Hand-over after the visit to the rental firm

The customer runs tracks where the public rents 1:10 radio-controlled cars. Beginners drive into the boards all day, steering stalls every few minutes, and the cars go home wet and dusty. They want a standard-size digital steering servo, arm included, that lasts longer than what they fit now. Staff must be able to change worn drive parts with hand keys, without soldering. We'd build 5,000 a year.

**Performance at 6 V**
- 1.42 N m at stall (14.5 kg cm), 556 deg/s, 180 degrees of travel.
- It must hold 0.36 N m for a whole run, which is 1.9 kg at 19 mm.
- At most 0.6 degrees of free play at the arm.

**The cars**
- Four screws on 48 x 10 mm, with the usual rubber grommets for 4.5 mm holes.
- The body sits between two removable posts 43 mm apart, which reach 15 mm below the mounting face. The lead must leave below them.
- Room is 23 mm wide, 31 mm below the mounting face and 21 mm above it. The arm may swing freely.
- Their spare arms have the common 25-tooth socket, 5.9 mm, with an M3 screw.
- Links hook on between 8 and 19 mm from the shaft, in steps of 3 mm or less. Their ball studs need 1.5 mm holes.
- At most 66 g.

**Electrics**
- 4.8 to 6 V from the receiver, 5 A at most, with 1 to 2 ms pulses and a three-way plug at 2.54 mm pitch.

**Money and shop**
- They'll pay about 75 euros, so it has to leave us at 40 or less.
- We are a small shop for fine gears and mouldings. Our finest gear cutter is module 0.3, and we can't grind bores under 3 mm.

**Design reasoning**

**What the track does to it**

Two load cases matter. The first is a stall against the boards: 1.42 N m, which is 75 N on a link at 19 mm and 178 N at 8 mm. The second is holding 0.36 N m for a whole run, which is a question of heat. A crash can also drive the arm backwards harder than the motor ever could; I can't put a number on that, so it goes to test.

**Motor and ratio**

A brushless motor would outlast a brushed one, but it needs a three-phase bridge and a dearer controller, and 40 euros doesn't stretch to that. I take a coreless brushed motor, 17 x 18.5 mm, 18,000 rpm at 6 V, with 14 mN m at 4.4 A. Lead and bridge hold it to about 4 A, or 12.8 mN m.

The ratio is 52/12 x 52/12 x 37/11 x 34/12 = 179. At about 90% a mesh, 66% survives: 12.8 mN m x 179 x 0.66 = 1.5 N m. Free speed is 18,000 / 179 = 101 rpm, or 600 deg/s.

Three stages would save a gear. But with 34/12 kept at the output, the other two would need 7.9:1 each. That is a 95-tooth wheel, 28.5 mm across at our finest module, in 23 mm of room. So there are four stages.

**Folding the gears between the posts**

With every gear on its own axis, motor and output stand 3 x 9.6 + 11.5 = 40.3 mm apart. Add the motor's radius and the output wheel's and it is over 57 mm long, against 43. So I fold the train. The first three meshes share one centre distance of 9.6 mm, and the gears climb between two pins. The first and third gears run on the centre pin. The second runs on a pin directly above the motor, and its wheel is hat-shaped to cover the boss in which the motor pinion turns. The last mesh has 11.5 mm.

Modules follow the load: 0.3, 0.3, 0.4 and 0.5. At stall the last mesh carries 1.42 / 0.0085 = 167 N over 3.4 mm of shared width. With a form factor of about 0.29 that is 340 MPa at the root, too much for brass, so the gears there are hardened steel. The first mesh sees 7 N over 1.1 mm, about 75 MPa, so I take brass for both motor pinion and first wheel; its fatigue and wear are to be tested.

Wheels and pinions are turned and hobbed apart, then pressed together, because a hob can't run out against a larger wheel. The pins are 2.015 mm and the bores 2.03. Pressing a wheel on closes its pinion's bore a little and hardening moves it, so each bore is honed to size by hand at the bench. That is labour I would rather not have, but the bores are too small for us to grind.

**The output shaft**

The side pull on the arm needs ball bearings; the compound gears manage with greased pins, which saves six bearings. The two 6 x 10 x 3 bearings sit 7.8 mm apart between centres. At the arm's mid-thickness the link pulls up to 8.9 mm above the upper one, which therefore carries 2.1 times the link force: 160 N at the 19 mm hole. A ball that stands above the arm and the push of the gear teeth add to that. The lower bearing sits on a hollow boss inside the output gear, so it adds only 0.7 mm of height.

The 25-tooth spline is finer than our hobs, so the output gear is metal injection moulded with spline and stop peg in one piece. Its gear teeth are then hobbed, because sintered ones would not hold the backlash. The peg meets lugs in the top cover at 96 degrees each way, outside the 90 that the controller uses and inside the sensor's 110. At stall it takes 1.42 / 0.0063 = 225 N, which bends the 2.2 mm peg to about 290 MPa.

Position is read on the output itself by a potentiometer under the deck. Its shaft passes up through the hollow boss into an acetal coupler that grips both sides without play. A magnetic sensor has no wiper to wear but wants its own circuit and magnet; the price decides.

**Getting the heat out**

Holding 0.36 N m takes about 3 mN m and 1 A from the motor, which is 1.3 W in its winding. A stall makes 22 W. The motor therefore stands in a close aluminium bore, 0.02 mm clear a side, in a finned middle case. An all-plastic case would keep the heat in. Zinc casting is cheap in numbers, but the middle case is about 19 g in aluminium and would be about 46 g in zinc, which puts the servo near 100 g. So it is milled from 6061 bar and anodised.

Five grooves, 1.2 mm wide, form the fins. Round the motor's end they leave 0.8 mm of wall. On its two flanks they run out, or the wall would be that thin most of the way round; the plain panels there, sunk 0.6 mm, keep 1.2. The covers have no heat to carry, so they are moulded in PA6-GF30, which leaves one milled housing part instead of three.

No fin saves a motor from a lasting stall. The controller has to read the motor current and cut it back to the rated torque, which still needs its firmware; a 5 A fuse guards against a short.

**Wires, water and spare gears**

The deck divides the servo: gears above, electrics below. With the arm and four M2 screws out, the top cover lifts, and the output gear and the three compound gears come out with nothing unsoldered. The motor pinion stays behind, pressed on a motor that is soldered to the board. The upper bearing locates that cover; the pins' seats in it are 0.1 mm longer along the case, so they don't fight the bearing.

The board lies flat under the motor, whose terminals are soldered straight into it. The lead's three cores enter low on the end wall through a rubber grommet, whose top is 21 mm below the mounting face and clear of the posts. Three short wires with slack join sensor and board. No wire crosses the moving output.

Both case joints have a 0.6 mm O-ring squeezed 28%, inside the screws so that their holes stay outside the seal. A 0.8 mm O-ring on the shaft is squeezed 19%.

Assembly starts with the pins pressed into the middle case. Motor with pinion, then sensor and its spring clamp, go in from below. First gear, second gear, lower bearing, output gear and third gear follow from above, then upper bearing, seals and top cover. Board, grommet and bottom cover come last, then badge and arm.

The arm is glass-filled nylon moulded round a splined aluminium hub. It has two arms with staggered holes at 8, 10, 12.5, 14.5, 17 and 19 mm.

**Check against the brief**

- Stall torque: 1.5 N m calculated against 1.42. The 66% is my assumption, so it is to be tested. For the gears I have only the nominal root stress; root notch, flank pressure and fatigue under repeated stalls must be worked out for each mesh, and the steels' hardness set to suit. **Missed** for both output bearings on the inner holes: 178 N at 8 mm puts about 374 N on the upper one and 178 x 8.65 / 7.8 = 197 N on the lower, to which the gear teeth can add over 100 N. That is beyond their static rating. Cars that stall often should use the outermost hole, and even there a tall ball stud may take them past the rating; to be tested. Both bearings have to be larger, rated for the 8 mm hole with a tall stud and the push of the gear teeth. Their sizes must be worked out: the upper one will make the top cover bulkier, and the lower one has little room inside the output gear.
- Speed: 600 deg/s free against 556; gear drag to be tested.
- Travel: met, 180 degrees, with 6 to spare each way.
- Holding 0.36 N m: 45 N at 8 mm puts 95 N on the upper bearing and the gear teeth add about 10, against a static rating of about 218 N, so the bearings carry it on every hole; temperature to be tested.
- Free play: estimated at 0.49 degrees against 0.6, from teeth, bores and bearing fits. To be measured, since it depends on the honing.
- Room: met with the small bearings. 41.8 mm between the posts, 20.6 wide, 28 below the mounting face and 18.5 above it. The larger ones may add at most 2.4 mm to the width and 2.5 mm to the height.
- Mounting, spline, link holes and plug: met, with 4.5 mm holes on 48 x 10 mm, 25 teeth on 5.9 mm with an M3 thread, 1.5 mm link holes at most 2.5 mm apart and a plug of 2.54 mm pitch. Changing to the other arm takes half a turn, which 25 teeth give only to within 7.2 degrees; the transmitter's trim has to take up the rest, and one side loses as much travel. To cure that, the shorter arm must be moulded 7.2 degrees out of line, so that 13 teeth bring it exactly into place.
- Mass: **missed**. The pieces add up to about 73 g against 66. A plastic middle case would save about 9 g, but keep the heat in. I see no cheap way to lose 7 g, and the larger bearings add some: can the cars carry it?
- Current: met at stall, about 4 A against 5, though plug and header are rated for just 4, so their heating in repeated stalls has to be measured. A sudden reversal at full speed could draw more than 5 A for a moment, so the firmware will have to brake the motor first by shorting it through the bridge, at the cost of a little response; to be tested.
- Supply and pulses: the logic runs on 4 V, which leaves 0.8 V at the lowest supply. To be tested in a stall, once the controller has its firmware.
- Change of drive parts with hand keys: met for the output gear and the three compound gears; **missed** for the motor and its pinion, which have to be unsoldered. The motor must plug into two spring sockets in the board instead, and come as a spare with its pinion on; how sockets for the stall current fit in there has to be worked out.
- Water, dust, crashes and life: to be tested beside the servo they fit now, the cover's stop lugs above all.
- Price: not costed, so the 40 euros isn't shown. Parts, milling and hand honing have to be priced for 5,000 a year before release. The brushed motor, the potentiometer, the plain pins and the single milled housing serve it.

The model that follows still has the small output bearings, the soldered motor and both arms in line, and its firmware is yet to be written. We won't release the servo until all four are put right. We also need your answer on the weight first.

design.py (build123d, millimetres) builds the pieces and their assembly, and ends with product, the parts list, where each made piece names the folder of its shop programs. Its other words: bodies: what moves as one, the first standing still; joins: how the copies of a body hold; joints: a tree, each at 0 in the pose drawn; couples: gears, screws, belts and cables; cables: drawn only; order: each copy with the way it comes from, and how far; show: about six seconds of the product at work; yearly: how many are made in a year; spec: the ratings, loads, sizes and flows of such a product; drives: what moves each axis; tools: tool points with their payload. Part 1 of 2:

FILE: design.py
"""Standard-size digital RC servo: coreless motor, four metal spur stages, finned aluminium middle case."""
import math
from functools import cache

from build123d import *


# ---- Axes, along the case from the middle of the mounting pattern
OUT_X = 10.2  # output shaft
LAST_CENTRES = 11.5  # output shaft to centre pin
TRAIN_CENTRES = 9.6  # centre pin to end pin and motor
MID_X = OUT_X - LAST_CENTRES
END_X = MID_X - TRAIN_CENTRES
TRAVEL = 90  # each way from neutral
STOP_ANGLE = 96  # where the output gear's stop peg meets the cover
HORN_ANGLE = -56.5

# ---- Case outline and levels
CASE_L, CASE_W, CASE_H = 41.8, 20.6, 39.6
COVER_L, COVER_W, BOTTOM_W = 41.2, 20.2, 20.0  # at the joints; the top cover's draft leaves 20 at its roof
END_BULGE = 0.9  # the ends are arcs
CORNER_R = 2.2
BASE_Z = 3.2  # joint of bottom cover and middle case
DECK_Z = 24.5  # joint of middle case and top cover
SCREW_X, SCREW_Y = 18.0, 8.0
SCREW_D, SCREW_PITCH, SCREW_HOLE = 2.0, 0.4, 2.2
SCREW_HEAD_D, SCREW_HEAD_H, SCREW_KEY = 3.5, 1.3, 1.5  # button head with a hexagon socket
SCREW_RIM, SCREW_CROWN_D, SCREW_MOUTH_D, SCREW_SOCKET_H = 0.4, 2.2, 1.9, 0.9
TOP_SCREW_L, BOTTOM_SCREW_L = 13, 6
INNER_SCREW_L, INNER_HEAD_H, INNER_KEY = 4, 0.6, 1.3  # low-head screws of motor, sensor clamp and board
HEAD_ROOM = 2.0  # radius of the corner recesses about the screws
DRAFT = 0.6
SIDES = (1, -1)
SCREWS = [(i * SCREW_X, j * SCREW_Y) for i in (-1, 1) for j in (-1, 1)]

# ---- Middle case; an octagon is (half length, half width, x + y of its corner cuts)
BAND_Z, BAND_L, BAND_W = 8.2, 41.1, 19.9  # plain band, cut back under the fins
GROOVES, GROOVE_Z, GROOVE_W, GROOVE_PITCH = 5, 9.3, 1.2, 2.4
CORE = (20.2, 9.3, 24.1)  # floor of the grooves
RUN_OUT_X, RUN_OUT_R = -2.0, 8.0  # the grooves run out beside the motor
PANEL_X, PANEL_Z, PANEL_L, PANEL_H, PANEL_SINK = -9.5, 14.1, 9.5, 14.8, 0.6  # a plain sunk panel on each side
PANEL_R = 0.5  # its square corners keep the cutter's radius
RIM, RIM_WALL, RIM_H, RIM_R, RIM_CHAMFER = (19.2, 8.95, 22.9), 0.75, 1.2, 2.4, 0.3  # spigot for the top cover
UNDER_DECK_Z = 21.9
SOCKET, SOCKET_H = (19.3, 8.7, 23.0), 1.2  # takes the bottom cover's lip
BAY, BAY_X, BAY_Z, BAY_R = (19.0, 8.5, 22.8), 0.2, 15.0, 2.2  # room for board and wires, from the motor's wall on
MOTOR_BORE, MOTOR_BORE_Z, SENSOR_BORE = 17.0, 19.9, 16.9
MOTOR_SEAT_D, MOTOR_Z = 15.2, 22.7  # the motor's front lies against the deck; the step leaves metal round the centre pin
MOTOR_BOSS_D, MOTOR_BOSS_Z, PINION_ROOM_D, PINION_ROOM_Z = 6.8, 29.1, 4.8, 26.2
PIN_BOSS_D, MID_BOSS_Z, END_BOSS_Z = 3.8, 24.7, 29.4
OUT_BOSS_D, OUT_BOSS_SEAT, OUT_BOSS_Z, OUT_BOSS_BORE = 7.0, 5.99, 29.0, 4.4  # the lower bearing is pushed on
WHEEL_ROOM_R = 8.1  # the bosses are cut back for the first wheel
LAND_X, LAND_Y, LAND_D = -1.7, 4.8, 3.6  # the board is screwed to two lands on the motor's wall
LANDS = [(LAND_X, s * LAND_Y) for s in SIDES]
NOTCH_W, NOTCH_Z = 6.0, 6.4  # for the cable grommet
TOP_TAP, BOTTOM_TAP, INNER_TAP = 5.0, 4.9, 4.2  # thread depths; the upper threads run through the top fin
LEAD_IN = 0.3

# ---- Top cover
ROOF_Z, CREASE_X, ROOF_SLOPE = 36.0, -2.0, 6.0  # the roof falls toward the motor end
EDGE_R, BLEND_R = 0.3, 0.2
SEAT_Z = {-1: 33.2, 1: 34.6}  # screw seats at the motor end and the output end
EAR_Z, EAR_T, EAR_L, EAR_W, EAR_R = 28.0, 2.6, 54.8, 19.2, 2.4
PARTING_X, PARTING_STEP = 17.0, 0.05  # the mould line steps up to the ears here, and shows as a seam
MOUNT_X, MOUNT_Y, MOUNT_D, MOUNT_SLOT = 48.0, 10.0, 4.5, 2.6  # standard servo mounting pattern
RIB_W, RIB_END, RIB_TIP_H, RIB_ROOT_H = 1.4, 26.8, 0.5, 1.9
PLINTH = (-16.7, -3.2, 7.0, 10.0)  # front, back, half widths there
PLINTH_FOOT_Z, PLINTH_Z, PLINTH_SLOPE, PLINTH_DRAFT = 34.0, 38.3, 7.0, 8
BADGE = (-13.8, -4.8, 6.5, 8.3)
BADGE_T, BADGE_SINK, BADGE_PLAY = 1.0, 0.6, 0.2  # the plinth keeps an unbroken rim round the badge's recess
PLATEAU_R, PLATEAU_NECK_X, PLATEAU_NECK, PLATEAU_FLANK_R = 9.2, -4.2, 3.8, 15.0
PLATEAU_Z, PLATEAU_SLOPE, PLATEAU_DRAFT = 39.4, 6.0, 6
TOWER_D, TOWER_STEP_Z, TOWER_TOP_D = 12.4, 39.1, 10.6
FIT, SEAT_FIT, SHAFT_PLAY = 0.1, 0.05, 0.15  # a side at the covers' spigots; a side at the sensor's pilots; over bearing and pins
PIN_SLOT = 0.1  # the upper bearing is a push fit and locates the cover; the pins' seats grip across the case and are this much longer along it
HOLLOW_Z, CEILING_Z = 31.7, 34.0  # over the wide wheels and over the third wheel
GEAR_ROOM_R, ROOF_WALL, COVER_BOSS_D = 8.0, 1.3, 4.4
STOP_R, STOP_IN, STOP_T, STOP_CUP = 6.3, 5.4, 3.6, 0.4  # radius of the stop peg's path; the lugs, cupped to the peg
SHAFT_HOLE, SEAL_LEAD_D, SEAL_LEAD_H = 6.2, 6.7, 0.65  # the shaft seal runs in this bore and enters it by a cone
CORD, GLAND_W, GLAND_H = 0.6, 0.78, 0.43  # case seals, squeezed 28% in their grooves

# ---- Bottom cover and board
FLOOR_T, LIP_T, LIP_H, BOTTOM_SEAT_Z = 0.9, 0.8, 0.9, 1.4  # floor and lip
BOTTOM_DRAFT, BOTTOM_EDGE_R = 3, 1.0
BOARD, BOARD_Z, BOARD_T = (18.1, 7.5, 21.3), 1.7, 0.8
LAND_Z = BOARD_Z + BOARD_T
POST_D, POST_X, POST_Y = 2.0, 15.0, 4.4  # two posts stand under the board's lead end

# ---- Gears: (module, teeth, profile shift); teeth and pins are packed with lithium grease with MoS2
MOTOR_PINION, WHEEL_1 = (0.3, 12, 0.4), (0.3, 52, -0.4)  # module 0.25 is finer than the hobs
PINION_1, WHEEL_2 = (0.3, 12, 0.4), (0.3, 52, -0.4)
PINION_2, WHEEL_3 = (0.4, 11, 0.4), (0.4, 37, -0.4)
PINION_3, OUT_WHEEL = (0.5, 12, 0.4), (0.5, 34, -0.4)
BACKLASH = {0.3: 0.02, 0.4: 0.008, 0.5: 0.008}  # off each tooth, by module; the first two meshes hardly count at the output
SPLINE_TEETH, SPLINE_D, SPLINE_ROOT, SPLINE_LAND = 25, 5.9, 5.3, 0.12  # standard 25-tooth servo spline; finer than the hobs, so the gear is moulded with it
SPLINE_PLAY = 0.005  # the hub's anodising takes this up, so that it is pushed on snug
SPLINE_NECK, SPLINE_NECK_H = 5.2, 0.6
PIN_D, PIN_SEAT, PIN_PILOT, PILOT_H, PIN_END = 2.015, 2.0, 1.8, 0.6, 0.2  # the pins are pressed into reamed seats, down to the step of the drilled hole
PIN_BORE = 2.03
PRESS_1, PRESS_2, PRESS_3 = 0.025, 0.02, 0.03  # each pinion's spigot (h6) is this much over its wheel's bore (H6, in brass H7)
MID_PIN_Z, MID_PIN_L, END_PIN_Z, END_PIN_L = 20.9, 16, 26.5, 9.5
PRESS_LEAD, BORE_LEAD, END_PLAY = 0.15, 0.1, 0.05  # chamfers of press fits and running bores; axial play
MOTOR_PINION_Z, MOTOR_PINION_H = 24.0, 2.0
WHEEL_1_T, PINION_1_H, SPIGOT_1 = 1.1, 2.0, 3.0
WHEEL_2_Z, WHEEL_2_T, CROWN_D, CROWN_BORE, CROWN_H, CROWN_T = 26.1, 1.5, 9.6, 7.6, 5.2, 1.8
PINION_2_H, SPIGOT_2 = 2.6, 3.5
PINION_3_H, WHEEL_3_T, SPIGOT_3 = 3.8, 2.1, 5.0
DISH_D, DISH_H = 11.5, 0.4  # recess in the third wheel's face
SPIGOT_2_H, SPIGOT_3_H = CROWN_T + END_PLAY, WHEEL_3_T + 0.1  # their ends take the thrust
GEAR_1_Z = MID_BOSS_Z + END_PLAY
GEAR_3_Z = GEAR_1_Z + WHEEL_1_T + PINION_1_H + END_PLAY
OUT_Z, OUT_WHEEL_T, OUT_HUB_D, SPLINE_Z, SHAFT_END_Z = 27.0, 4.3, 7.0, 39.5, 43.5
BEARING_D, BEARING_OD, BEARING_W = 6.0, 10.0, 3.0  # MR106
LOWER_BEARING_Z, UPPER_BEARING_Z = 26.3, 34.1
BEARING_SEAT, JOURNAL_D = BEARING_OD + 0.005, BEARING_D - 0.005  # H6 and h6 on the output gear: the bearings go on and off by hand
SEAL_BORE, SEAL_CORD, SEAL_Z, SEAL_GROOVE_D, SEAL_GROOVE_W = 4.8, 0.8, 38.6, 4.9, 1.0  # O-ring in a groove of the shaft, squeezed 19%
STOP_PEG_D, STOP_PEG_H = 2.2, 2.3  # in one piece with the output gear
COUPLER_D, COUPLER_T, GATE_FLAT, KEY_R, KEY_AT, POCKET_R = 8.4, 1.0, 0.4, 0.8, 3.1, 0.3  # two keys in the output gear
COUPLER_FLOAT, COUPLER_GRIP, SLOT_LEAD = 0.15, 0.04, 0.2  # a side: it shifts along keys and flats, and grips across them; mouth of its slot
KEY_RELIEF, SHAFT_ROOM_D, SHAFT_ROOM_H = 0.2, 4.4, 0.7  # the keys clear the standing ring, the gear clears the sensor's shaft
HORN_SCREW_D, HORN_SCREW_L, HORN_HEAD_D, HORN_HEAD_RIM, HORN_TAP = 3.0, 8, 6.0, 0.2, 6.5  # DIN 7991 M3

# ---- Motor and position sensor
MOTOR_D, MOTOR_L, MOTOR_CAP_D, MOTOR_FRONT_H, MOTOR_CAP_H = 16.96, 18.5, 15.0, 3.0, 1.0
MOTOR_NOSE_D, MOTOR_NOSE_H, MOTOR_SHAFT, MOTOR_KNURL = 6.0, 1.0, 2.0, 2.04
MOTOR_SCREW_R, MOTOR_SCREW_ANGLE = 5.5, 110  # two face screws, not opposite, so that the motor goes in one way round only
MOTOR_HOLES = [tuple(Vector(MOTOR_SCREW_R, 0).rotate(Axis.Z, s * MOTOR_SCREW_ANGLE))[:2] for s in SIDES]
MOTOR_SCREWS = [(END_X + x, y) for x, y in MOTOR_HOLES]
TERMINAL_Y, TERMINAL_D, TERMINAL_L, TERMINAL_HOLE = 4.5, 1.0, 3.0, 1.3
POT_D, POT_H, POT_BUSH_D, POT_BUSH_H, POT_SHAFT, POT_FLATS, POT_TIP = 15.0, 5.0, 5.5, 2.4, 4.0, 2.2, 0.4
POT_LUG_R, POT_LUG_PITCH, POT_LUG_L = 5.6, 2.0, 2.0
PEG_R, PEG_D, PEG_H, TAB_D = 6.2, 3.4, 1.2, 1.6
NECK_D, NECK_H, HOLDER_PLAY, HOLDER_T, HOLDER_DEPTH = 7.4, 1.5, 0.15, 1.0, POT_H - 0.4
POT_Z = UNDER_DECK_Z - HOLDER_T
# the clamp is a spring leaf: a bar on two screws, and a tongue whose crest presses on the middle of the potentiometer's back with about 20 N
CLAMP_X, CLAMP_Y, CLAMP_BAR, CLAMP_T, CLAMP_BEND_R = 2.3, 6.2, 3.8, 0.4, 2.0
TONGUE_ROOT, TONGUE_TIP, TONGUE_NOSE, TONGUE_R, TONGUE_ANGLE, TONGUE_FREE = 8.0, 4.0, 1.8, 0.4, 10, 4.5
CLAMP_SCREWS = [(CLAMP_X, s * CLAMP_Y) for s in SIDES]
DECK_POCKETS = {  # x, diameter and top of the flat-bottomed holes in the deck's underside
    "motor nose": (END_X, MOTOR_NOSE_D + SEAT_FIT, MOTOR_Z + MOTOR_NOSE_H + 0.2), "motor pinion": (END_X, PINION_ROOM_D, PINION_ROOM_Z),
    "holder neck": (OUT_X, NECK_D + 2 * SEAT_FIT, UNDER_DECK_Z + NECK_H + 0.2), "holder peg": (OUT_X + PEG_R, PEG_D + 2 * SEAT_FIT, UNDER_DECK_Z + PEG_H + 0.2)}

# ---- Horn
HUB_Z, HORN_Z, ARM_Z, PAD_Z = 39.8, 42.3, 46.1, 46.5
ARMS = {1: (23.1, 10.0), -1: (21.1, 8.0)}  # tip and first hole; the holes of the two arms are staggered
HOLES, HOLE_PITCH, HOLE_D = 3, 4.5, 1.5
ARM_ROOT_W, ARM_TIP_W, ARM_TIP_T = 9.3, 8.1, 3.1
PAD_W, PAD_BULGE, PAD_R = 11.7, 0.8, 0.8
HUB_D, HUB_NECK_D, HUB_FLATS, HUB_BAND_Z, HUB_BAND_H = 10.0, 8.0, 8.4, 43.1, 2.5  # band and flats
HUB_RECESS_D, HUB_RECESS_H, HUB_MOUTH = 6.3, 0.8, 0.6
HUB_HOLE, CHIP_ROOM_D, CHIP_ROOM_H = 3.2, 6.2, 0.6

# ---- Lead
WIRE_D, WIRE_Z = 1.5, 4.8
WIRE_PITCH = 1.8  # each core has a hole of its own in the grommet
BOOT_END_X, BOOT_ROOT, BOOT_TIP, FLANGE_T = 26.3, (8.0, 3.3), (6.6, 3.1), 0.8
HEADER_X, HEADER_PITCH, HEADER, HEADER_PIN, HEADER_HOLE = 12.0, 2.0, (5.0, 7.6, 4.0), 0.6, 0.8
SENSOR_PAD_HOLE, SENSOR_WIRE_D, SENSOR_LOOP_R = 0.7, 0.6, 2.2
WIRE_GRIP, WAIST_SQUEEZE = 0.2, 0.3  # the grommet is this much tight on the lead and in its notch
PLUG, PLUG_PITCH = (14.0, 8.0, 2.7), 2.54  # three-way receiver plug
PLUG_X, LOOP_X, LOOP_R = 49.0, 58.0, 8.0

UP = (Align.CENTER, Align.CENTER, Align.MIN)
DOWN = (Align.CENTER, Align.CENTER, Align.MAX)


def tan(degrees):
    return math.tan(math.radians(degrees))


def polar(r, degrees):
    return Vector(r, 0).rotate(Axis.Z, degrees)


def case_outline(length, width, corner=CORNER_R, bulge=END_BULGE):
    """Straight sides, arched ends, round corners."""
    x, y = length / 2 - bulge, width / 2
    with BuildSketch() as outline:
        with BuildLine():
            for s in SIDES:
                ThreePointArc((s * x, -y), (s * length / 2, 0), (s * x, y))
                Line((-x, s * y), (x, s * y))
        make_face()
        fillet(outline.vertices(), corner)
    return outline.sketch


def octagon_corners(size, grow=0.0):
    x, y, cut = size[0] + grow, size[1] + grow, size[2] + grow * math.sqrt(2)
    half = [(x, x - cut), (x, cut - x), (cut - y, y), (y - cut, y)]
    return half + [(-a, -b) for a, b in half]


def octagon(size, grow=0.0, corner=RIM_R):
    """The shape that passes inside the four case screws."""
    with BuildSketch() as outline:
        Polygon(*octagon_corners(size, grow), align=None)
        fillet(outline.vertices(), corner + grow)
    return outline.sketch


def shield(size, front_r, back_r, grow=0.0):
    """Outline of plinth and badge: straight at the back, arched at the front and the sides."""
    front, back, narrow, wide = size[0] - grow, size[1] + grow, size[2] + grow, size[3] + grow
    with BuildSketch() as outline:
        with BuildLine():
            ThreePointArc((front + 0.6, -narrow), (front, 0), (front + 0.6, narrow))
            for s in SIDES:
                SagittaArc((front + 0.6, s * narrow), (back, s * wide), s * 0.5)
            Line((back, -wide), (back, wide))
        make_face()
        fillet(outline.vertices().group_by(Axis.X)[0], front_r + grow)
        fillet(outline.vertices().group_by(Axis.X)[-1], back_r + grow)
    return outline.sketch


def drafted(sketch, z0, z1, angle=DRAFT):
    """A prism that has the sketch's size at z0 and narrows toward z1."""
    prism = Solid.extrude(sketch.face().translate((0, 0, z0)), (0, 0, z1 - z0))
    walls = prism.faces().filter_by(lambda f: abs(f.normal_at().Z) < 0.5)
    return prism.draft(walls, Plane((0, 0, z0), z_dir=(0, 0, z1 - z0)), angle)


def disc(d, x=0.0, y=0.0):
    with BuildSketch() as outline:
        with Locations((x, y)):
            Circle(d / 2)
    return outline.sketch


def slope(x, z, degrees):
    """The plane through x, z that rises toward +x."""
    return Plane((x, 0, z), x_dir=(1, 0, tan(degrees)), z_dir=(-tan(degrees), 0, 1))


def tip_d(gear):
    module, count, shift = gear
    return module * (count + 2 + 2 * shift)


def root_d(gear):
    return tip_d(gear) - 4.5 * gear[0]


def tooth_flank(gear, pressure=20):
    """Radius and half angle of an involute tooth, at the flank's foot, middle and tip."""
    module, count, shift = gear
    base = module * count / 2 * math.cos(math.radians(pressure))
    involute = lambda a: math.tan(a) - a
    half = (math.pi / 2 + 2 * shift * tan(pressure) - BACKLASH[module] / module) / count + involute(math.radians(pressure))
    foot, tip = max(base, root_d(gear) / 2 + 0.3 * module), tip_d(gear) / 2
    return [(r, math.degrees(half - involute(math.acos(base / r)))) for r in (foot, (foot + tip) / 2, tip)]


def teeth(gear):
    """A spur gear's outline, with a tooth on +x."""
    flank, root, step = tooth_flank(gear), root_d(gear) / 2, 360 / gear[1]
    (foot, foot_half), _, (tip, tip_half) = flank
    with BuildSketch() as outline:
        with BuildLine():
            for at in (k * step for k in range(gear[1])):
                for s in SIDES:
                    ThreePointArc(*(polar(r, at + s * half) for r, half in flank))
                ThreePointArc(polar(tip, at - tip_half), polar(tip, at), polar(tip, at + tip_half))
                ThreePointArc(polar(foot, at + foot_half), polar(root, at + step / 2), polar(foot, at + step - foot_half))
        make_face()
    return outline.sketch


def serration(play=0.0, turn=0.0):
    """Corners of the output spline, or with play of its socket."""
    step, corners = 360 / SPLINE_TEETH, []
    land = math.degrees(SPLINE_LAND / SPLINE_D)
    for at in (turn + k * step for k in range(SPLINE_TEETH)):
        for d, angle in ((SPLINE_ROOT, land - step / 2), (SPLINE_D, -land), (SPLINE_D, land), (SPLINE_ROOT, step / 2 - land)):
            corners.append(tuple(polar(d / 2 + play, at + angle))[:2])
    return corners


def rounds(part, d):
    """The circular edges of that diameter, from the lowest up."""
    return part.edges().filter_by(GeomType.CIRCLE).filter_by(lambda e: abs(2 * e.radius - d) < 1e-4).sort_by(Axis.Z)


# ---------------------------------------------------------------- top cover
def ear_outline():
    with BuildSketch() as ears:
        add(case_outline(EAR_L, EAR_W, EAR_R, 0.6))
        with GridLocations(MOUNT_X, MOUNT_Y, 2, 2):
            Circle(MOUNT_D / 2, mode=Mode.SUBTRACT)
        with GridLocations(EAR_L, MOUNT_Y, 2, 2):
            Rectangle(EAR_L - MOUNT_X, MOUNT_SLOT, mode=Mode.SUBTRACT)
        mouths = ears.vertices().filter_by(lambda v: abs(abs(abs(v.Y) - MOUNT_Y / 2) - MOUNT_SLOT / 2) < 1e-4)
        fillet(mouths, 0.5)
    return ears.sketch


def plateau_outline():
    """A round about the output that narrows to a neck through two hollow flanks."""
    neck = Vector(PLATEAU_NECK_X, PLATEAU_NECK)
    hub, reach = Vector(OUT_X, 0), PLATEAU_R + PLATEAU_FLANK_R
    span = (neck - hub).length
    bearing = math.degrees(math.atan2(neck.Y, neck.X - OUT_X) - math.acos((reach**2 + span**2 - PLATEAU_FLANK_R**2) / (2 * reach * span)))
    with BuildSketch() as outline:
        with BuildLine():
            ThreePointArc(*(hub + polar(PLATEAU_R, a) for a in (-bearing, 0, bearing)))
            for s in SIDES:
                RadiusArc((neck.X, s * neck.Y), hub + polar(PLATEAU_R, s * bearing), -s * PLATEAU_FLANK_R)
            Line((neck.X, -neck.Y), neck)
        make_face()
    return outline.sketch


def corner_recess(x, y):
    """Room for a screw head, open to the corner of the case."""
    with BuildSketch() as recess:
        with Locations((x + math.copysign(HEAD_ROOM, x), y + math.copysign(HEAD_ROOM, y))):
            RectangleRounded(4 * HEAD_ROOM, 4 * HEAD_ROOM, HEAD_ROOM)
    return recess.sketch


def top_edges(part, plane):
    return part.faces().filter_by(GeomType.PLANE).filter_by(lambda f: (f.normal_at() - plane.z_dir).length < 1e-4).edges()


PLINTH_TOP = slope(PLINTH[1] - 1, PLINTH_Z, PLINTH_SLOPE)
PLATEAU_TOP = slope(PLATEAU_NECK_X, PLATEAU_Z, -PLATEAU_SLOPE)
BADGE_SEAT = slope(0, PLINTH_Z - (PLINTH[1] - 1) * tan(PLINTH_SLOPE), PLINTH_SLOPE).offset(-BADGE_SINK)


@cache
def top_cover_outside():
    with BuildPart() as plinth:
        add(drafted(shield(PLINTH, 2.4, 1.6), PLINTH_FOOT_Z, CASE_H, PLINTH_DRAFT))
        split(bisect_by=PLINTH_TOP, keep=Keep.BOTTOM)
        fillet(top_edges(plinth, PLINTH_TOP), EDGE_R)
    with BuildPart() as plateau:
        add(drafted(plateau_outline(), ROOF_Z - 1, CASE_H, PLATEAU_DRAFT))
        split(bisect_by=PLATEAU_TOP, keep=Keep.BOTTOM)
        fillet(top_edges(plateau, PLATEAU_TOP), BLEND_R)
    with BuildPart() as ears:
        add(drafted(ear_outline(), EAR_Z, EAR_Z + EAR_T, 1))
        fillet(top_edges(ears, Plane.XY), BLEND_R)
    with BuildPart() as tower:
        with BuildSketch(Plane.XZ):
            Polygon((0, ROOF_Z), (TOWER_D / 2, ROOF_Z), (TOWER_D / 2 - 0.2, TOWER_STEP_Z - 0.4), (TOWER_D / 2 - 0.6, TOWER_STEP_Z),
                    (TOWER_TOP_D / 2, TOWER_STEP_Z), (TOWER_TOP_D / 2 - 0.1, CASE_H), (0, CASE_H), align=None)
        revolve(axis=Axis.Z)
    with BuildPart() as under_ears:  # below the ears the ends are drafted the other way
        with Locations(*[(s * (PARTING_X + 5), 0, DECK_Z) for s in SIDES]):
            Box(10, 2 * CASE_W, EAR_Z - DECK_Z, align=UP)
        lean = (EAR_Z - DECK_Z) * tan(DRAFT) + PARTING_STEP
        add(drafted(case_outline(COVER_L - 2 * lean, COVER_W - 2 * lean), EAR_Z, DECK_Z - 1), mode=Mode.SUBTRACT)
    with BuildPart() as cover:
        add(drafted(case_outline(COVER_L, COVER_W), DECK_Z, ROOF_Z))
        split(bisect_by=slope(CREASE_X, ROOF_Z, ROOF_SLOPE), keep=Keep.BOTTOM)
        for x, y in SCREWS:
            add(drafted(corner_recess(x, y), SEAT_Z[x / SCREW_X], CASE_H, -2), mode=Mode.SUBTRACT)
        roof = cover.faces().filter_by(lambda f: f.normal_at().Z > 0.9 and f.area > 100).edges()
        fillet(roof.filter_by(lambda e: e.length > 10 and abs(e.center().X - CREASE_X) > 1), EDGE_R)
        add(under_ears.part, mode=Mode.SUBTRACT)
        add(ears.part)
        for s in SIDES:
            with BuildSketch(Plane.XZ):
                ear_top, root = EAR_Z + EAR_T, COVER_L / 2 - 0.5
                Polygon((s * root, ear_top), (s * RIB_END, ear_top), (s * (RIB_END - 0.2), ear_top + RIB_TIP_H), (s * root, ear_top + RIB_ROOT_H), align=None)
            extrude(amount=RIB_W / 2, both=True)
        add([plinth.part, plateau.part, tower.part.translate((OUT_X, 0, 0))])
        add(BADGE_SEAT * drafted(shield(BADGE, 1.8, 1.0, BADGE_PLAY), BADGE_SINK + 0.1, 0, PLINTH_DRAFT), mode=Mode.SUBTRACT)
    return cover.part


@cache
def top_cover_room():
    """All that is hollow in the top cover."""
    with BuildSketch() as gear_room:
        with Locations(((OUT_X + MID_X) / 2, 0)):
            SlotCenterToCenter(LAST_CENTRES, 2 * GEAR_ROOM_R)
    with BuildPart() as upper:  # over the third wheel and the stop peg, less the two stop lugs
        add(drafted(gear_room.sketch, HOLLOW_Z, CEILING_Z))
        for s in SIDES:
            with BuildSketch() as lug:
                with Locations(Location((OUT_X, 0), s * STOP_ANGLE)):
                    with Locations((STOP_IN, s * ((STOP_PEG_D + STOP_T) / 2 - STOP_CUP))):
                        Rectangle(4, STOP_T, align=(Align.MIN, Align.CENTER))
                    with Locations((STOP_R, 0)):
                        Circle(STOP_PEG_D / 2, mode=Mode.SUBTRACT)
            extrude(Pos(0, 0, HOLLOW_Z) * lug.sketch, CEILING_Z - HOLLOW_Z, mode=Mode.SUBTRACT)
    with BuildPart() as under_plinth:
        add(drafted(shield(PLINTH, 3.4, 3.0, -2.1), HOLLOW_Z, CASE_H, 1))
        split(bisect_by=BADGE_SEAT.offset(-ROOF_WALL + 0.2), keep=Keep.BOTTOM)
        add(drafted(disc(COVER_BOSS_D + 0.2, END_X), CASE_H, CEILING_Z, 1), mode=Mode.SUBTRACT)
    with BuildPart() as under_plateau:
        add(drafted(disc(2 * GEAR_ROOM_R - 0.6, OUT_X), CEILING_Z, CASE_H, 1))
        split(bisect_by=PLATEAU_TOP.offset(-ROOF_WALL), keep=Keep.BOTTOM)
        add(drafted(disc(TOWER_D + 0.2, OUT_X), CASE_H, CEILING_Z - 0.1, 1), mode=Mode.SUBTRACT)
        with Locations((OUT_X - 2.4, 0, CEILING_Z)):  # the ring stays shut over the stop lugs
            Box(5.2, CASE_W, CASE_H, align=UP, mode=Mode.SUBTRACT)
    with BuildPart() as room:
        add(drafted(octagon(RIM, FIT), DECK_Z, HOLLOW_Z))
        with Locations((0, 0, DECK_Z)):
            add(drafted(octagon(RIM, GLAND_W), 0, GLAND_H))
        add([upper.part, under_plinth.part, under_plateau.part])
        seat_top = UPPER_BEARING_Z + BEARING_W + SHAFT_PLAY
        with Locations((OUT_X, 0, CEILING_Z)):
            Cone(BEARING_OD / 2 + LEAD_IN, BEARING_OD / 2, LEAD_IN, align=UP)
            Cylinder(BEARING_OD / 2, seat_top - CEILING_Z, align=UP)
            Cylinder(SHAFT_HOLE / 2, CASE_H - CEILING_Z, align=UP)
        with Locations((OUT_X, 0, seat_top)):
            Cone(BEARING_OD / 2 - 0.7, BEARING_OD / 2 - 0.9, SHAFT_PLAY, align=UP)  # clears the inner ring
        with Locations((OUT_X, 0, seat_top + SHAFT_PLAY)):
            Cone(SEAL_LEAD_D / 2, SHAFT_HOLE / 2, SEAL_LEAD_H, align=UP)
        for x, top in ((MID_X, MID_PIN_Z + MID_PIN_L), (END_X, END_PIN_Z + END_PIN_L)):
            with BuildSketch(Plane.XY.offset(CEILING_Z)):
                with Locations((x, 0)):
                    SlotCenterToCenter(PIN_SLOT, PIN_SEAT)
            extrude(amount=top + SHAFT_PLAY - CEILING_Z)
            with Locations((x, 0, CEILING_Z)):
                Cone(PIN_SEAT / 2 + PIN_END, PIN_SEAT / 2 - PIN_END, 2 * PIN_END, align=UP)
        for x, y in SCREWS:
            add(drafted(disc(SCREW_HOLE - 0.1, x, y), SEAT_Z[x / SCREW_X], DECK_Z, -DRAFT))
    return room.part


def make_top_cover():
    with BuildPart() as cover:
        add(top_cover_outside())
        add(top_cover_room(), mode=Mode.SUBTRACT)
    return cover.part


def make_badge():
    with BuildPart() as badge:
        add(drafted(shield(BADGE, 1.8, 1.0), 0, BADGE_T, 3))
        fillet(badge.faces().sort_by(Axis.Z)[-1].edges(), BADGE_T / 2)
    return badge.part


# ---------------------------------------------------------------- middle case
def groove_floor():
    """The core that the grooves leave: an octagon, whose corner cuts and sides run out on each side of the motor."""
    with BuildSketch() as core:
        add(octagon((CORE[0], CASE_W / 2 + 0.5, CORE[2])))
        with Locations((RUN_OUT_X, 0)):
            Rectangle(CASE_L, 2 * CASE_W, align=(Align.MIN, Align.CENTER), mode=Mode.SUBTRACT)
        with Locations(*[(RUN_OUT_X, s * (CORE[1] + RUN_OUT_R)) for s in SIDES]):
            Circle(RUN_OUT_R, mode=Mode.SUBTRACT)
        add(octagon(CORE))
    return core.sketch


def bay_outline():
    with BuildSketch() as bay:
        add(octagon(BAY, corner=BAY_R))
        with Locations((BAY_X, 0)):
            Rectangle(CASE_L, CASE_W, align=(Align.MAX, Align.CENTER), mode=Mode.SUBTRACT)
        fillet(bay.vertices().group_by(Axis.X)[0], BAY_R)
    return bay.sketch


def make_middle_case():
    with BuildPart() as bosses:
        with Locations((END_X, 0, DECK_Z)):
            Cylinder(MOTOR_BOSS_D / 2, MOTOR_BOSS_Z - DECK_Z, align=UP)
            Cylinder(PIN_BOSS_D / 2, END_BOSS_Z - DECK_Z, align=UP)
        with Locations((OUT_X, 0, DECK_Z)):
            Cylinder(OUT_BOSS_D / 2, LOWER_BEARING_Z - DECK_Z, align=UP)
            Cylinder(OUT_BOSS_SEAT / 2, OUT_BOSS_Z - DECK_Z, align=UP)
        chamfer(rounds(bosses, OUT_BOSS_SEAT)[-1], LEAD_IN)
        with Locations((MID_X, 0, DECK_Z)):
            Cylinder(WHEEL_ROOM_R, END_BOSS_Z - DECK_Z, align=UP, mode=Mode.SUBTRACT)
            Cylinder(PIN_BOSS_D / 2, MID_BOSS_Z - DECK_Z, align=UP)
    with BuildSketch() as groove:
        Rectangle(2 * CASE_L, 2 * CASE_W)
        add(groove_floor(), mode=Mode.SUBTRACT)
    with BuildPart() as case:
        extrude(Pos(0, 0, BASE_Z) * case_outline(BAND_L, BAND_W), BAND_Z - BASE_Z, dir=(0, 0, 1))
        extrude(Pos(0, 0, BAND_Z) * case_outline(CASE_L, CASE_W), DECK_Z - BAND_Z, dir=(0, 0, 1))
        for k in range(GROOVES):
            extrude(Pos(0, 0, GROOVE_Z + k * GROOVE_PITCH) * groove.sketch, GROOVE_W, dir=(0, 0, 1), mode=Mode.SUBTRACT)
        for s in SIDES:
            with BuildSketch(Plane.XZ.offset(s * (CASE_W / 2 - PANEL_SINK))):
                with Locations((PANEL_X, PANEL_Z)):
                    RectangleRounded(PANEL_L, PANEL_H, PANEL_R)
            extrude(amount=s * PANEL_SINK, mode=Mode.SUBTRACT)
        # deck: rim and bosses
        with BuildSketch(Plane.XY.offset(DECK_Z)):
            add(octagon(RIM))
            add(octagon(RIM, -RIM_WALL), mode=Mode.SUBTRACT)
        extrude(amount=RIM_H)
        chamfer(case.faces().sort_by(Axis.Z)[-1].outer_wire().edges(), RIM_CHAMFER)
        add(bosses.part)
        # from below: socket, the board's lands, bay, motor bore, sensor pocket, cable notch
        extrude(Pos(0, 0, BASE_Z) * octagon(SOCKET), SOCKET_H, dir=(0, 0, 1), mode=Mode.SUBTRACT)
        with Locations(*[(x, y, LAND_Z) for x, y in LANDS]):
            Cylinder(LAND_D / 2, BASE_Z + SOCKET_H - LAND_Z, align=UP)
        extrude(Pos(0, 0, BASE_Z) * bay_outline(), BAY_Z - BASE_Z, dir=(0, 0, 1), mode=Mode.SUBTRACT)
        for x, d, top in [(END_X, MOTOR_BORE, MOTOR_BORE_Z), (END_X, MOTOR_SEAT_D, MOTOR_Z), (OUT_X, SENSOR_BORE, UNDER_DECK_Z), *DECK_POCKETS.values(),
                          (OUT_X, OUT_BOSS_BORE, OUT_BOSS_Z)]:
            with Locations((x, 0, BASE_Z)):
                Cylinder(d / 2, top - BASE_Z, align=UP, mode=Mode.SUBTRACT)
        with Locations((CASE_L / 2, 0, BASE_Z)):
            Box(6, NOTCH_W, NOTCH_Z - BASE_Z, align=UP, mode=Mode.SUBTRACT)
        # pin seats and screw holes
        with Locations((MID_X, 0, MID_PIN_Z), (END_X, 0, END_PIN_Z)):
            Cylinder(PIN_SEAT / 2, END_BOSS_Z - MID_PIN_Z, align=UP, mode=Mode.SUBTRACT)
            Cylinder(PIN_PILOT / 2, PILOT_H, align=DOWN, mode=Mode.SUBTRACT)
        with Locations(*[(x, y, MOTOR_Z) for x, y in MOTOR_SCREWS]):
            Cylinder(SCREW_HOLE / 2, DECK_Z - MOTOR_Z, align=UP, mode=Mode.SUBTRACT)
        with Locations(*[(x, y, DECK_Z) for x, y in SCREWS]):
            Cylinder(SCREW_D / 2, TOP_TAP, align=DOWN, mode=Mode.SUBTRACT)
        for places, z, depth in ((SCREWS, BASE_Z, BOTTOM_TAP), (LANDS, LAND_Z, INNER_TAP), (CLAMP_SCREWS, BAY_Z, INNER_TAP)):
            with Locations(*[(x, y, z) for x, y in places]):
                Cylinder(SCREW_D / 2, depth, align=UP, mode=Mode.SUBTRACT)
    return case.part


# ---------------------------------------------------------------- bottom cover
@cache
def bottom_cover_outside():
    with BuildPart() as cover:
        add(drafted(case_outline(COVER_L, BOTTOM_W), BASE_Z, 0, BOTTOM_DRAFT))
        fillet(cover.faces().sort_by(Axis.Z)[0].edges(), BOTTOM_EDGE_R)
        for x, y in SCREWS:
            add(drafted(corner_recess(x, y), BOTTOM_SEAT_Z, -1, -2), mode=Mode.SUBTRACT)
    return cover.part


@cache
def bottom_cover_room():
    """The hollow, the seal groove and the screw holes."""
    with BuildPart() as room:
        add(drafted(octagon(SOCKET, -FIT - LIP_T), BASE_Z, FLOOR_T, 1))
        fillet(room.faces().sort_by(Axis.Z)[0].edges(), EDGE_R)
        for s in SIDES:
            add(drafted(disc(POST_D, POST_X, s * POST_Y), FLOOR_T, BOARD_Z, 3), mode=Mode.SUBTRACT)
        with BuildSketch(Plane.XY.offset(BASE_Z)):
            add(octagon(SOCKET, GLAND_W - FIT))
            add(octagon(SOCKET, -FIT), mode=Mode.SUBTRACT)
        extrude(amount=-GLAND_H)
        with Locations(*[(x, y, BOTTOM_SEAT_Z) for x, y in SCREWS]):
            Cylinder(SCREW_HOLE / 2, BASE_Z - BOTTOM_SEAT_Z, align=UP)
    return room.part


def make_bottom_cover():
    with BuildPart() as lip:
        with BuildSketch(Plane.XY.offset(BASE_Z)):
            add(octagon(SOCKET, -FIT))
            add(octagon(SOCKET, -FIT - LIP_T), mode=Mode.SUBTRACT)
        extrude(amount=LIP_H)
        chamfer(lip.faces().sort_by(Axis.Z)[-1].outer_wire().edges(), LEAD_IN)
        with Locations((CASE_L / 2, 0, BASE_Z)):  # gap for the grommet
            Box(10, BOOT_ROOT[0], LIP_H, align=UP, mode=Mode.SUBTRACT)
    with BuildPart() as cover:
        add(bottom_cover_outside())
        add(bottom_cover_room(), mode=Mode.SUBTRACT)
        add(lip.part)
    return cover.part


def make_case_seal(spigot, grow):
    path = octagon(spigot, grow + CORD / 2).wire()
    with BuildPart() as seal:
        with BuildSketch(Plane(path @ 0, z_dir=path % 0)):
            Circle(CORD / 2)
        sweep(path=path)
    return seal.part


def make_top_seal():
    return make_case_seal(RIM, 0.02)


def make_bottom_seal():
    return make_case_seal(SOCKET, 0.02 - FIT)


# ---------------------------------------------------------------- gear train
def make_motor_pinion():
    with BuildPart() as pinion:
        extrude(teeth(MOTOR_PINION), MOTOR_PINION_H, dir=(0, 0, 1))
        Cylinder(MOTOR_SHAFT / 2, MOTOR_PINION_H, align=UP, mode=Mode.SUBTRACT)
        chamfer(rounds(pinion, MOTOR_SHAFT)[0], PRESS_LEAD)
    return pinion.part


def spigot_pinion(gear, width, seat_d, spigot_h):
    """A pinion that runs on a pin, with a spigot on top for its wheel."""
    with BuildPart() as pinion:
        extrude(teeth(gear), width, dir=(0, 0, 1))
        with Locations((0, 0, width)):
            Cylinder(seat_d / 2, spigot_h, align=UP)
        chamfer(rounds(pinion, seat_d)[-1], PRESS_LEAD)
        Cylinder(PIN_BORE / 2, width + spigot_h, align=UP, mode=Mode.SUBTRACT)
        chamfer(rounds(pinion, PIN_BORE)[-1], BORE_LEAD)
    return pinion.part


def make_first_pinion():
    return spigot_pinion(PINION_1, PINION_1_H, SPIGOT_1 + PRESS_1, WHEEL_1_T)


def make_second_pinion():
    return spigot_pinion(PINION_2, PINION_2_H, SPIGOT_2 + PRESS_2, SPIGOT_2_H)


def make_third_pinion():
    return spigot_pinion(PINION_3, PINION_3_H, SPIGOT_3 + PRESS_3, SPIGOT_3_H)


def make_first_wheel():
    with BuildPart() as wheel:
        extrude(teeth(WHEEL_1), WHEEL_1_T, dir=(0, 0, 1))
        Cylinder(SPIGOT_1 / 2, WHEEL_1_T, align=UP, mode=Mode.SUBTRACT)
        chamfer(rounds(wheel, SPIGOT_1)[-1], PRESS_LEAD)
    return wheel.part


def make_second_wheel():
    """A hat: the teeth are its brim, and its crown covers the motor boss."""
    with BuildPart() as wheel:
        extrude(teeth(WHEEL_2), WHEEL_2_T, dir=(0, 0, 1))
        Cylinder(CROWN_D / 2, CROWN_H, align=UP)
        chamfer(rounds(wheel, CROWN_D)[-1], LEAD_IN)
        Cylinder(CROWN_BORE / 2, CROWN_H - CROWN_T, align=UP, mode=Mode.SUBTRACT)
        Cylinder(SPIGOT_2 / 2, CROWN_H, align=UP, mode=Mode.SUBTRACT)
        chamfer(rounds(wheel, SPIGOT_2)[-1], PRESS_LEAD)
    return wheel.part


def make_third_wheel():
    with BuildPart() as wheel:
        extrude(teeth(WHEEL_3), WHEEL_3_T, dir=(0, 0, 1))
        with BuildSketch(Plane.XY.offset(WHEEL_3_T)):
            Circle(DISH_D / 2)
        extrude(amount=-DISH_H, mode=Mode.SUBTRACT)
        Cylinder(SPIGOT_3 / 2, WHEEL_3_T, align=UP, mode=Mode.SUBTRACT)
        chamfer(rounds(wheel, SPIGOT_3)[0], PRESS_LEAD)
    return wheel.part


def coupler_outline(play=0.0, grip=0.0):
    """A disc with two notches, which the keys in the output gear fill."""
    with BuildSketch() as outline:
        Circle(COUPLER_D / 2 - play)
        with PolarLocations(KEY_AT + 1 - play - grip, 2, 90):
            SlotCenterToCenter(2, 2 * (KEY_R - grip), mode=Mode.SUBTRACT)
        fillet(outline.vertices().filter_by(lambda v: abs(math.hypot(v.X, v.Y) - COUPLER_D / 2 + play) < 1e-4 and abs(v.Y) > 1), POCKET_R)
    return outline.sketch


SEAT_DEPTH = LOWER_BEARING_Z + BEARING_W - OUT_Z
KEY_DEPTH = SEAT_DEPTH + KEY_RELIEF
SHAFT_L = SHAFT_END_Z - OUT_Z


def stop_peg():
    with BuildPart() as peg:
        add(drafted(disc(STOP_PEG_D, STOP_R), OUT_WHEEL_T, OUT_WHEEL_T + STOP_PEG_H))
        chamfer(peg.edges().sort_by(Axis.Z)[-1], PRESS_LEAD)
    return peg.part


def make_output_gear():
    with BuildPart() as gear:
        extrude(teeth(OUT_WHEEL), OUT_WHEEL_T, dir=(0, 0, 1))
        add(stop_peg())
        fillet(rounds(gear, STOP_PEG_D)[0], BLEND_R)
        Cylinder(OUT_HUB_D / 2, UPPER_BEARING_Z - OUT_Z, align=UP)
        Cylinder(JOURNAL_D / 2, SPLINE_Z - OUT_Z, align=UP)
        chamfer(rounds(gear, JOURNAL_D)[-1], PRESS_LEAD)
        with BuildSketch(Plane.XY.offset(SPLINE_Z - OUT_Z)):
            Polygon(*serration(), align=None)
        extrude(amount=SHAFT_END_Z - SPLINE_Z)
        with BuildSketch(Plane.XZ):  # seal groove, neck behind the spline, and its lead-in
            foot, root = SPLINE_Z - OUT_Z, SPLINE_NECK / 2
            with Locations((SEAL_GROOVE_D / 2, SEAL_Z - OUT_Z)):
                Rectangle(BEARING_D, SEAL_GROOVE_W, align=(Align.MIN, Align.CENTER))
            Polygon((root, foot), (BEARING_D, foot), (BEARING_D, foot + SPLINE_NECK_H), (root, foot + SPLINE_NECK_H), align=None)
            Polygon((root, SHAFT_L), (root + 1, SHAFT_L - 1), (root + 1, SHAFT_L), align=None)
        revolve(axis=Axis.Z, mode=Mode.SUBTRACT)
        Cylinder(BEARING_SEAT / 2, SEAT_DEPTH, align=UP, mode=Mode.SUBTRACT)
        chamfer(rounds(gear, BEARING_SEAT)[0], LEAD_IN)
        Cylinder(COUPLER_D / 2, KEY_DEPTH, align=UP, mode=Mode.SUBTRACT)
        extrude(Pos(0, 0, KEY_DEPTH) * coupler_outline(), COUPLER_T, dir=(0, 0, 1), mode=Mode.SUBTRACT)
        Cylinder(SHAFT_ROOM_D / 2, KEY_DEPTH + COUPLER_T + SHAFT_ROOM_H, align=UP, mode=Mode.SUBTRACT)
        with Locations((0, 0, SHAFT_L)):
            Cylinder(HORN_SCREW_D / 2, HORN_TAP, align=DOWN, mode=Mode.SUBTRACT)
    return gear.part


def coupler_outside():
    with BuildPart() as plate:
        extrude(coupler_outline(COUPLER_FLOAT, COUPLER_GRIP), COUPLER_T, dir=(0, 0, 1))
        split(bisect_by=Plane.YZ.offset(COUPLER_D / 2 - GATE_FLAT), keep=Keep.BOTTOM)
        chamfer(plate.faces().sort_by(Axis.Z)[-1].edges(), PRESS_LEAD)
    return plate.part


def make_coupler():
    """Its chamfered edge leads it over the keys; the mouth of its slot finds the sensor's shaft and turns it into line from 20 deg off."""
    with BuildPart() as coupler:
        add(coupler_outside())
        with BuildSketch():
            Circle(POT_SHAFT / 2 + COUPLER_FLOAT)
            Rectangle(POT_SHAFT + 1, POT_FLATS - 2 * COUPLER_GRIP, mode=Mode.INTERSECT)
        extrude(amount=COUPLER_T, mode=Mode.SUBTRACT)
        chamfer(coupler.faces().sort_by(Axis.Z)[0].inner_wires()[0].edges(), SLOT_LEAD)
    return coupler.part


def holder_outside():
    with BuildPart() as holder:
        add(drafted(disc(SENSOR_BORE - HOLDER_PLAY), -HOLDER_DEPTH, HOLDER_T))
        add(drafted(disc(NECK_D), HOLDER_T, HOLDER_T + NECK_H, 1))
        chamfer(holder.faces().sort_by(Axis.Z)[-1].edges(), 0.2)
        add(drafted(disc(PEG_D, PEG_R), HOLDER_T, HOLDER_T + PEG_H, 1))
    return holder.part


def holder_room():
    with BuildPart() as room:
        add(drafted(disc(POT_D + 2 * HOLDER_PLAY), -HOLDER_DEPTH, 0))
        fillet(room.edges().sort_by(Axis.Z)[-1], EDGE_R)
        Cylinder(POT_BUSH_D / 2 + SEAT_FIT, HOLDER_T + NECK_H, align=UP)
        with Locations((PEG_R, 0, 0)):
            Cylinder(TAB_D / 2 + SEAT_FIT, HOLDER_T + PEG_H, align=UP)
    return room.part


def make_sensor_holder():
    """A cup round the potentiometer; its neck and peg enter the deck."""
    with BuildPart() as holder:
        add(holder_outside())
        add(holder_room(), mode=Mode.SUBTRACT)
    return holder.part


TONGUE_RISE = POT_Z - POT_H - BAY_Z + (CLAMP_BEND_R + CLAMP_T / 2) * (1 / math.cos(math.radians(TONGUE_ANGLE)) - 1)  # to the corner that the crest rounds
TONGUE_X = OUT_X - TONGUE_RISE / tan(TONGUE_ANGLE)


def clamp_outline(tip):
    """Bar and tapered tongue, in the case's plan."""
    root = CLAMP_X + CLAMP_BAR / 2
    with BuildSketch() as outline:
        with Locations((CLAMP_X, 0)):
            SlotCenterToCenter(2 * CLAMP_Y, CLAMP_BAR, rotation=90)
        Polygon((root, -TONGUE_ROOT / 2), (tip, -TONGUE_TIP / 2), (tip, TONGUE_TIP / 2), (root, TONGUE_ROOT / 2), align=None)
        fillet(outline.vertices().filter_by(lambda v: abs(v.Y) < TONGUE_ROOT / 2 + 0.1 and v.X > CLAMP_X), TONGUE_R)
    return outline.sketch


def make_sensor_clamp():
    """As it sits; free, the tongue stands TONGUE_FREE steeper."""
    middle, tip = CLAMP_T / 2, OUT_X + TONGUE_NOSE
    with BuildPart() as clamp:
        with BuildSketch(Plane.XZ):
            with BuildLine():
                FilletPolyline((0, middle), (TONGUE_X, middle), (OUT_X, middle + TONGUE_RISE), (2 * OUT_X - TONGUE_X, middle), radius=CLAMP_BEND_R + middle)
            trace(line_width=CLAMP_T)
        extrude(amount=CASE_W / 2, both=True)
        extrude(clamp_outline(tip), POT_H, both=True, mode=Mode.INTERSECT)
        with Locations(*CLAMP_SCREWS):
            Cylinder(SCREW_HOLE / 2, CLAMP_T, align=UP, mode=Mode.SUBTRACT)
    return clamp.part


# ---------------------------------------------------------------- horn
HUB_H, SOCKET_DEPTH = PAD_Z - HUB_Z, SHAFT_END_Z - HUB_Z
CONE_TOP = HUB_H - HUB_RECESS_H


@cache
def hub_outside():
    with BuildPart() as hub:
        Cylinder(HUB_D / 2, HORN_Z - HUB_Z, align=UP)
        chamfer(rounds(hub, HUB_D)[0], PRESS_LEAD)
        Cylinder(HUB_NECK_D / 2, HUB_H, align=UP)
        with BuildSketch(Plane.XY.offset(HUB_BAND_Z - HUB_Z)):  # four flats drive the horn
            Circle(HUB_D / 2)
            Rectangle(HUB_FLATS, HUB_FLATS, mode=Mode.INTERSECT)
        extrude(amount=HUB_BAND_H)
    return hub.part


def make_horn_hub():
    with BuildPart() as hub:
        add(hub_outside())
        with BuildSketch():
            Polygon(*serration(SPLINE_PLAY, -HORN_ANGLE), align=None)  # turned so that the horn stands at its angle
        extrude(amount=SOCKET_DEPTH, mode=Mode.SUBTRACT)
        with BuildSketch(Plane.XZ):
            r, chip, recess, hole = SPLINE_ROOT / 2, CHIP_ROOM_D / 2, HUB_RECESS_D / 2, HUB_HOLE / 2
            Polygon((0, 0), (chip, 0), (r, chip - r), (r, SOCKET_DEPTH - CHIP_ROOM_H), (chip, SOCKET_DEPTH - CHIP_ROOM_H), (chip, SOCKET_DEPTH),
                    (hole, SOCKET_DEPTH), (hole, CONE_TOP - HORN_HEAD_D / 2 + hole), (HORN_HEAD_D / 2, CONE_TOP), (recess, CONE_TOP),
                    (recess, HUB_H - HUB_MOUTH), (recess + HUB_MOUTH, HUB_H), (0, HUB_H), align=None)
        revolve(axis=Axis.Z, mode=Mode.SUBTRACT)
    return hub.part

@cache
def horn_outside():
    """In the hub's frame: the long arm lies along +x."""
    under, top, half = HORN_Z - HUB_Z, ARM_Z - HUB_Z, PAD_W / 2
    with BuildSketch() as arms:
        with BuildLine():
            for s, (tip, _) in ARMS.items():
                x = s * (tip - ARM_TIP_W / 2)
                ThreePointArc((x, -ARM_TIP_W / 2), (s * tip, 0), (x, ARM_TIP_W / 2))
                for t in SIDES:
                    Line((0, t * ARM_ROOT_W / 2), (x, t * ARM_TIP_W / 2))
        make_face()
    with BuildSketch() as pad:
        with BuildLine():
            for a in range(0, 360, 90):
                corner = (half - PAD_BULGE) * math.sqrt(2)
                ThreePointArc(polar(corner, a - 45), polar(half, a), polar(corner, a + 45))
        make_face()
        fillet(pad.vertices(), PAD_R)
    with BuildPart() as horn:
        add(drafted(arms.sketch, top - EDGE_R, under, 1))
        for s, (tip, _) in ARMS.items():  # the arms thin toward their tips
            rise = math.degrees(math.atan((top - under - ARM_TIP_T) / (tip - half)))
            split(bisect_by=slope(s * half, under, s * rise), keep=Keep.TOP)
        with BuildSketch(Plane.XY.offset(top - EDGE_R)):
            add(arms.sketch)
        extrude(amount=EDGE_R)
        fillet(horn.faces().sort_by(Axis.Z)[-1].edges(), EDGE_R - 0.05)
        add(drafted(pad.sketch, top - EDGE_R, under, 1))
        add(drafted(pad.sketch, top - EDGE_R, HUB_H, 3))
        fillet(horn.faces().sort_by(Axis.Z)[-1].edges(), EDGE_R)
    return horn.part


def horn_holes():
    return [(s * (first + k * HOLE_PITCH), 0) for s, (_, first) in ARMS.items() for k in range(HOLES)]


def make_horn():
    with BuildPart() as horn:
        add(horn_outside())
        add(hub_outside(), mode=Mode.SUBTRACT)
        with Locations(*horn_holes()):
            Cylinder(HOLE_D / 2, HUB_H, align=UP, mode=Mode.SUBTRACT)
    return horn.part


# ---------------------------------------------------------------- electrics
def wire_holes(x0, x1):
    """One round hole for each core, which it seals and grips all round."""
    with BuildPart() as holes:
        with BuildSketch(Plane.YZ.offset(x0)):
            with Locations(*[(k * WIRE_PITCH, WIRE_Z) for k in (-1, 0, 1)]):
                Circle((WIRE_D - WIRE_GRIP) / 2)
        extrude(amount=x1 - x0)
    return holes.part


def make_grommet():
    """Inner flange, waist and tapered boot, in the case's frame."""
    inner, outer = BAY[0], COVER_L / 2
    with BuildPart() as grommet:
        for x0, x1, width, top in ((inner - FLANGE_T, inner, NOTCH_W + 1.2, NOTCH_Z + 0.6), (inner, outer, NOTCH_W + WAIST_SQUEEZE, NOTCH_Z + WAIST_SQUEEZE),
                                   (outer, outer + FLANGE_T, BOOT_ROOT[0], NOTCH_Z + 0.6)):
            with Locations(((x0 + x1) / 2, 0, BASE_Z)):
                Box(x1 - x0, width, top - BASE_Z, align=UP)
        for x, (width, height) in ((outer + FLANGE_T, BOOT_ROOT), (BOOT_END_X, BOOT_TIP)):
            with BuildSketch(Plane.YZ.offset(x)):
                with Locations((0, WIRE_Z)):
                    RectangleRounded(width - 0.2, height - 0.2, 0.5)
        loft()
        add(wire_holes(inner - FLANGE_T, BOOT_END_X), mode=Mode.SUBTRACT)
    return grommet.part


TERMINALS = [(END_X, s * TERMINAL_Y) for s in SIDES]
HEADER_PINS = [(HEADER_X, k * HEADER_PITCH) for k in (1, 0, -1)]
SENSOR_PADS = [(OUT_X + k * POT_LUG_PITCH, POT_LUG_R) for k in (-1, 0, 1)]


def make_board():
    with BuildPart() as board:
        with BuildSketch():
            Polygon(*octagon_corners(BOARD), align=None)
            for places, d in ((TERMINALS, TERMINAL_HOLE), (HEADER_PINS, HEADER_HOLE), (SENSOR_PADS, SENSOR_PAD_HOLE), (LANDS, SCREW_HOLE)):
                with Locations(*places):
                    Circle(d / 2, mode=Mode.SUBTRACT)
        extrude(amount=BOARD_T)
    return board.part


def make_motor_stator():
    """Steel can, tapped front, end cap with terminals, and the magnet that stands inside the coil; front face at z = 0."""
    with BuildPart() as stator:
        with Locations((0, 0, -MOTOR_FRONT_H)):
            Cylinder(MOTOR_D / 2, MOTOR_L - MOTOR_FRONT_H - MOTOR_CAP_H, align=DOWN)
        chamfer(rounds(stator, MOTOR_D)[-1], 0.4)
        Cylinder(MOTOR_CAP_D / 2, MOTOR_L, align=DOWN)
        Cylinder(MOTOR_NOSE_D / 2, MOTOR_NOSE_H, align=UP)
        chamfer(rounds(stator, MOTOR_NOSE_D)[-1], PRESS_LEAD)
        with Locations((0, 0, -3.5)):
            Cylinder(7.6, MOTOR_L - 5.5, align=DOWN, mode=Mode.SUBTRACT)
            Cylinder(6.2, MOTOR_L - 8, align=DOWN)
        with Locations((0, 0, MOTOR_NOSE_H)):
            Cylinder(MOTOR_SHAFT / 2 + 0.03, MOTOR_L, align=DOWN, mode=Mode.SUBTRACT)
        with Locations(*MOTOR_HOLES):
            Cylinder(SCREW_D / 2, MOTOR_FRONT_H, align=DOWN, mode=Mode.SUBTRACT)
        with Locations(*[(0, y, -MOTOR_L) for _, y in TERMINALS]):
            Cylinder(TERMINAL_D / 2, TERMINAL_L, align=DOWN)
    return stator.part


def make_motor_rotor():
    """Shaft, commutator flange and self-supporting coil."""
    with BuildPart() as rotor:
        with Locations((0, 0, -4)):
            Cylinder(7.2, MOTOR_L - 7, align=DOWN)
            Cylinder(6.5, MOTOR_L - 8, align=DOWN, mode=Mode.SUBTRACT)
        with Locations((0, 0, 1.05 - MOTOR_L)):
            Cylinder(MOTOR_SHAFT / 2, MOTOR_L - 1.05 + MOTOR_PINION_Z + MOTOR_PINION_H - MOTOR_Z, align=UP)
        with Locations((0, 0, 2.1 - MOTOR_L)):
            Cylinder(1.8, 1.5, align=UP)
        with Locations((0, 0, MOTOR_PINION_Z - MOTOR_Z)):
            Cylinder(MOTOR_KNURL / 2, MOTOR_PINION_H - 0.2, align=UP)
    return rotor.part


def make_pot_body():
    """Servo potentiometer; its front face is at z = 0."""
    with BuildPart() as pot:
        Cylinder(POT_D / 2, POT_H, align=DOWN)
        chamfer(rounds(pot, POT_D)[-1], LEAD_IN)
        Cylinder(POT_BUSH_D / 2, POT_BUSH_H, align=UP)
        with Locations((PEG_R, 0, 0)):
            Cylinder(TAB_D / 2, 1.6, align=UP)
        with Locations(*[(x - OUT_X, y, -POT_H) for x, y in SENSOR_PADS]):
            Box(1.0, 0.4, POT_LUG_L, align=DOWN)
        with Locations((0, 0, 1 - POT_H)):
            Cylinder(POT_SHAFT / 2 + 0.03, POT_H + POT_BUSH_H, align=UP, mode=Mode.SUBTRACT)
            Cylinder(6.0, 1.6, align=UP, mode=Mode.SUBTRACT)
    return pot.part


def make_pot_shaft():
    length = OUT_Z + KEY_DEPTH + COUPLER_T + POT_TIP - POT_Z
    with BuildPart() as shaft:
        with Locations((0, 0, 1.05 - POT_H)):
            Cylinder(5.7, 1.5, align=UP)  # wiper disc
            Cylinder(POT_SHAFT / 2, length + POT_H - 1.05, align=UP)
        with Locations(*[(0, s * (POT_FLATS / 2 + 1), length) for s in SIDES]):
            Box(POT_SHAFT, 2, 5, align=DOWN, mode=Mode.SUBTRACT)
        chamfer(shaft.faces().sort_by(Axis.Z)[-1].edges(), POT_TIP)
    return shaft.part


def make_lead_header():
    """Side-entry crimp housing whose three contacts are soldered into the board; origin at the middle contact."""
    with BuildPart() as header:
        with Locations((HEADER[0] / 2 - 1, 0, 0)):
            Box(*HEADER, align=UP)
        with Locations(*[(0, y, 0) for _, y in HEADER_PINS]):
            Cylinder(HEADER_PIN / 2, BOARD_T + 0.5, align=DOWN)
        with Locations(*[(HEADER[0] - 1, y, WIRE_Z - LAND_Z) for _, y in HEADER_PINS]):
            Box(1, WIRE_D + 0.1, WIRE_D + 0.1, mode=Mode.SUBTRACT)
    return header.part


def make_plug():
    """Receiver plug: three sockets at 2.54 pitch, keyed by two bevels; the lead enters at x = 0."""
    length, width, height = PLUG
    with BuildPart() as plug:
        Box(*PLUG, align=(Align.MIN, Align.CENTER, Align.MIN))
        chamfer(plug.edges().filter_by(Axis.X).group_by(Axis.Z)[-1], 0.5)
        for y in (-PLUG_PITCH, 0, PLUG_PITCH):
            with Locations((length, y, height / 2)):
                Box(10, 1, 1, mode=Mode.SUBTRACT)
            with Locations((0, y, height / 2)):
                Box(2, WIRE_D + 0.2, WIRE_D + 0.2, mode=Mode.SUBTRACT)
            with Locations((length / 2, y, height)):
                Box(3, 1.4, 0.8, mode=Mode.SUBTRACT)
    return plug.part


# ---------------------------------------------------------------- standard parts
def ring(bore, outside, width, edge=0.0):
    with BuildPart() as part:
        Cylinder(outside / 2, width, align=UP)
        Cylinder(bore / 2, width, align=UP, mode=Mode.SUBTRACT)
        if edge:
            chamfer(rounds(part, edge), 0.1)
    return part.part


def make_inner_ring():
    """Of both output bearings."""
    return ring(BEARING_D, 7.3, BEARING_W, BEARING_D)
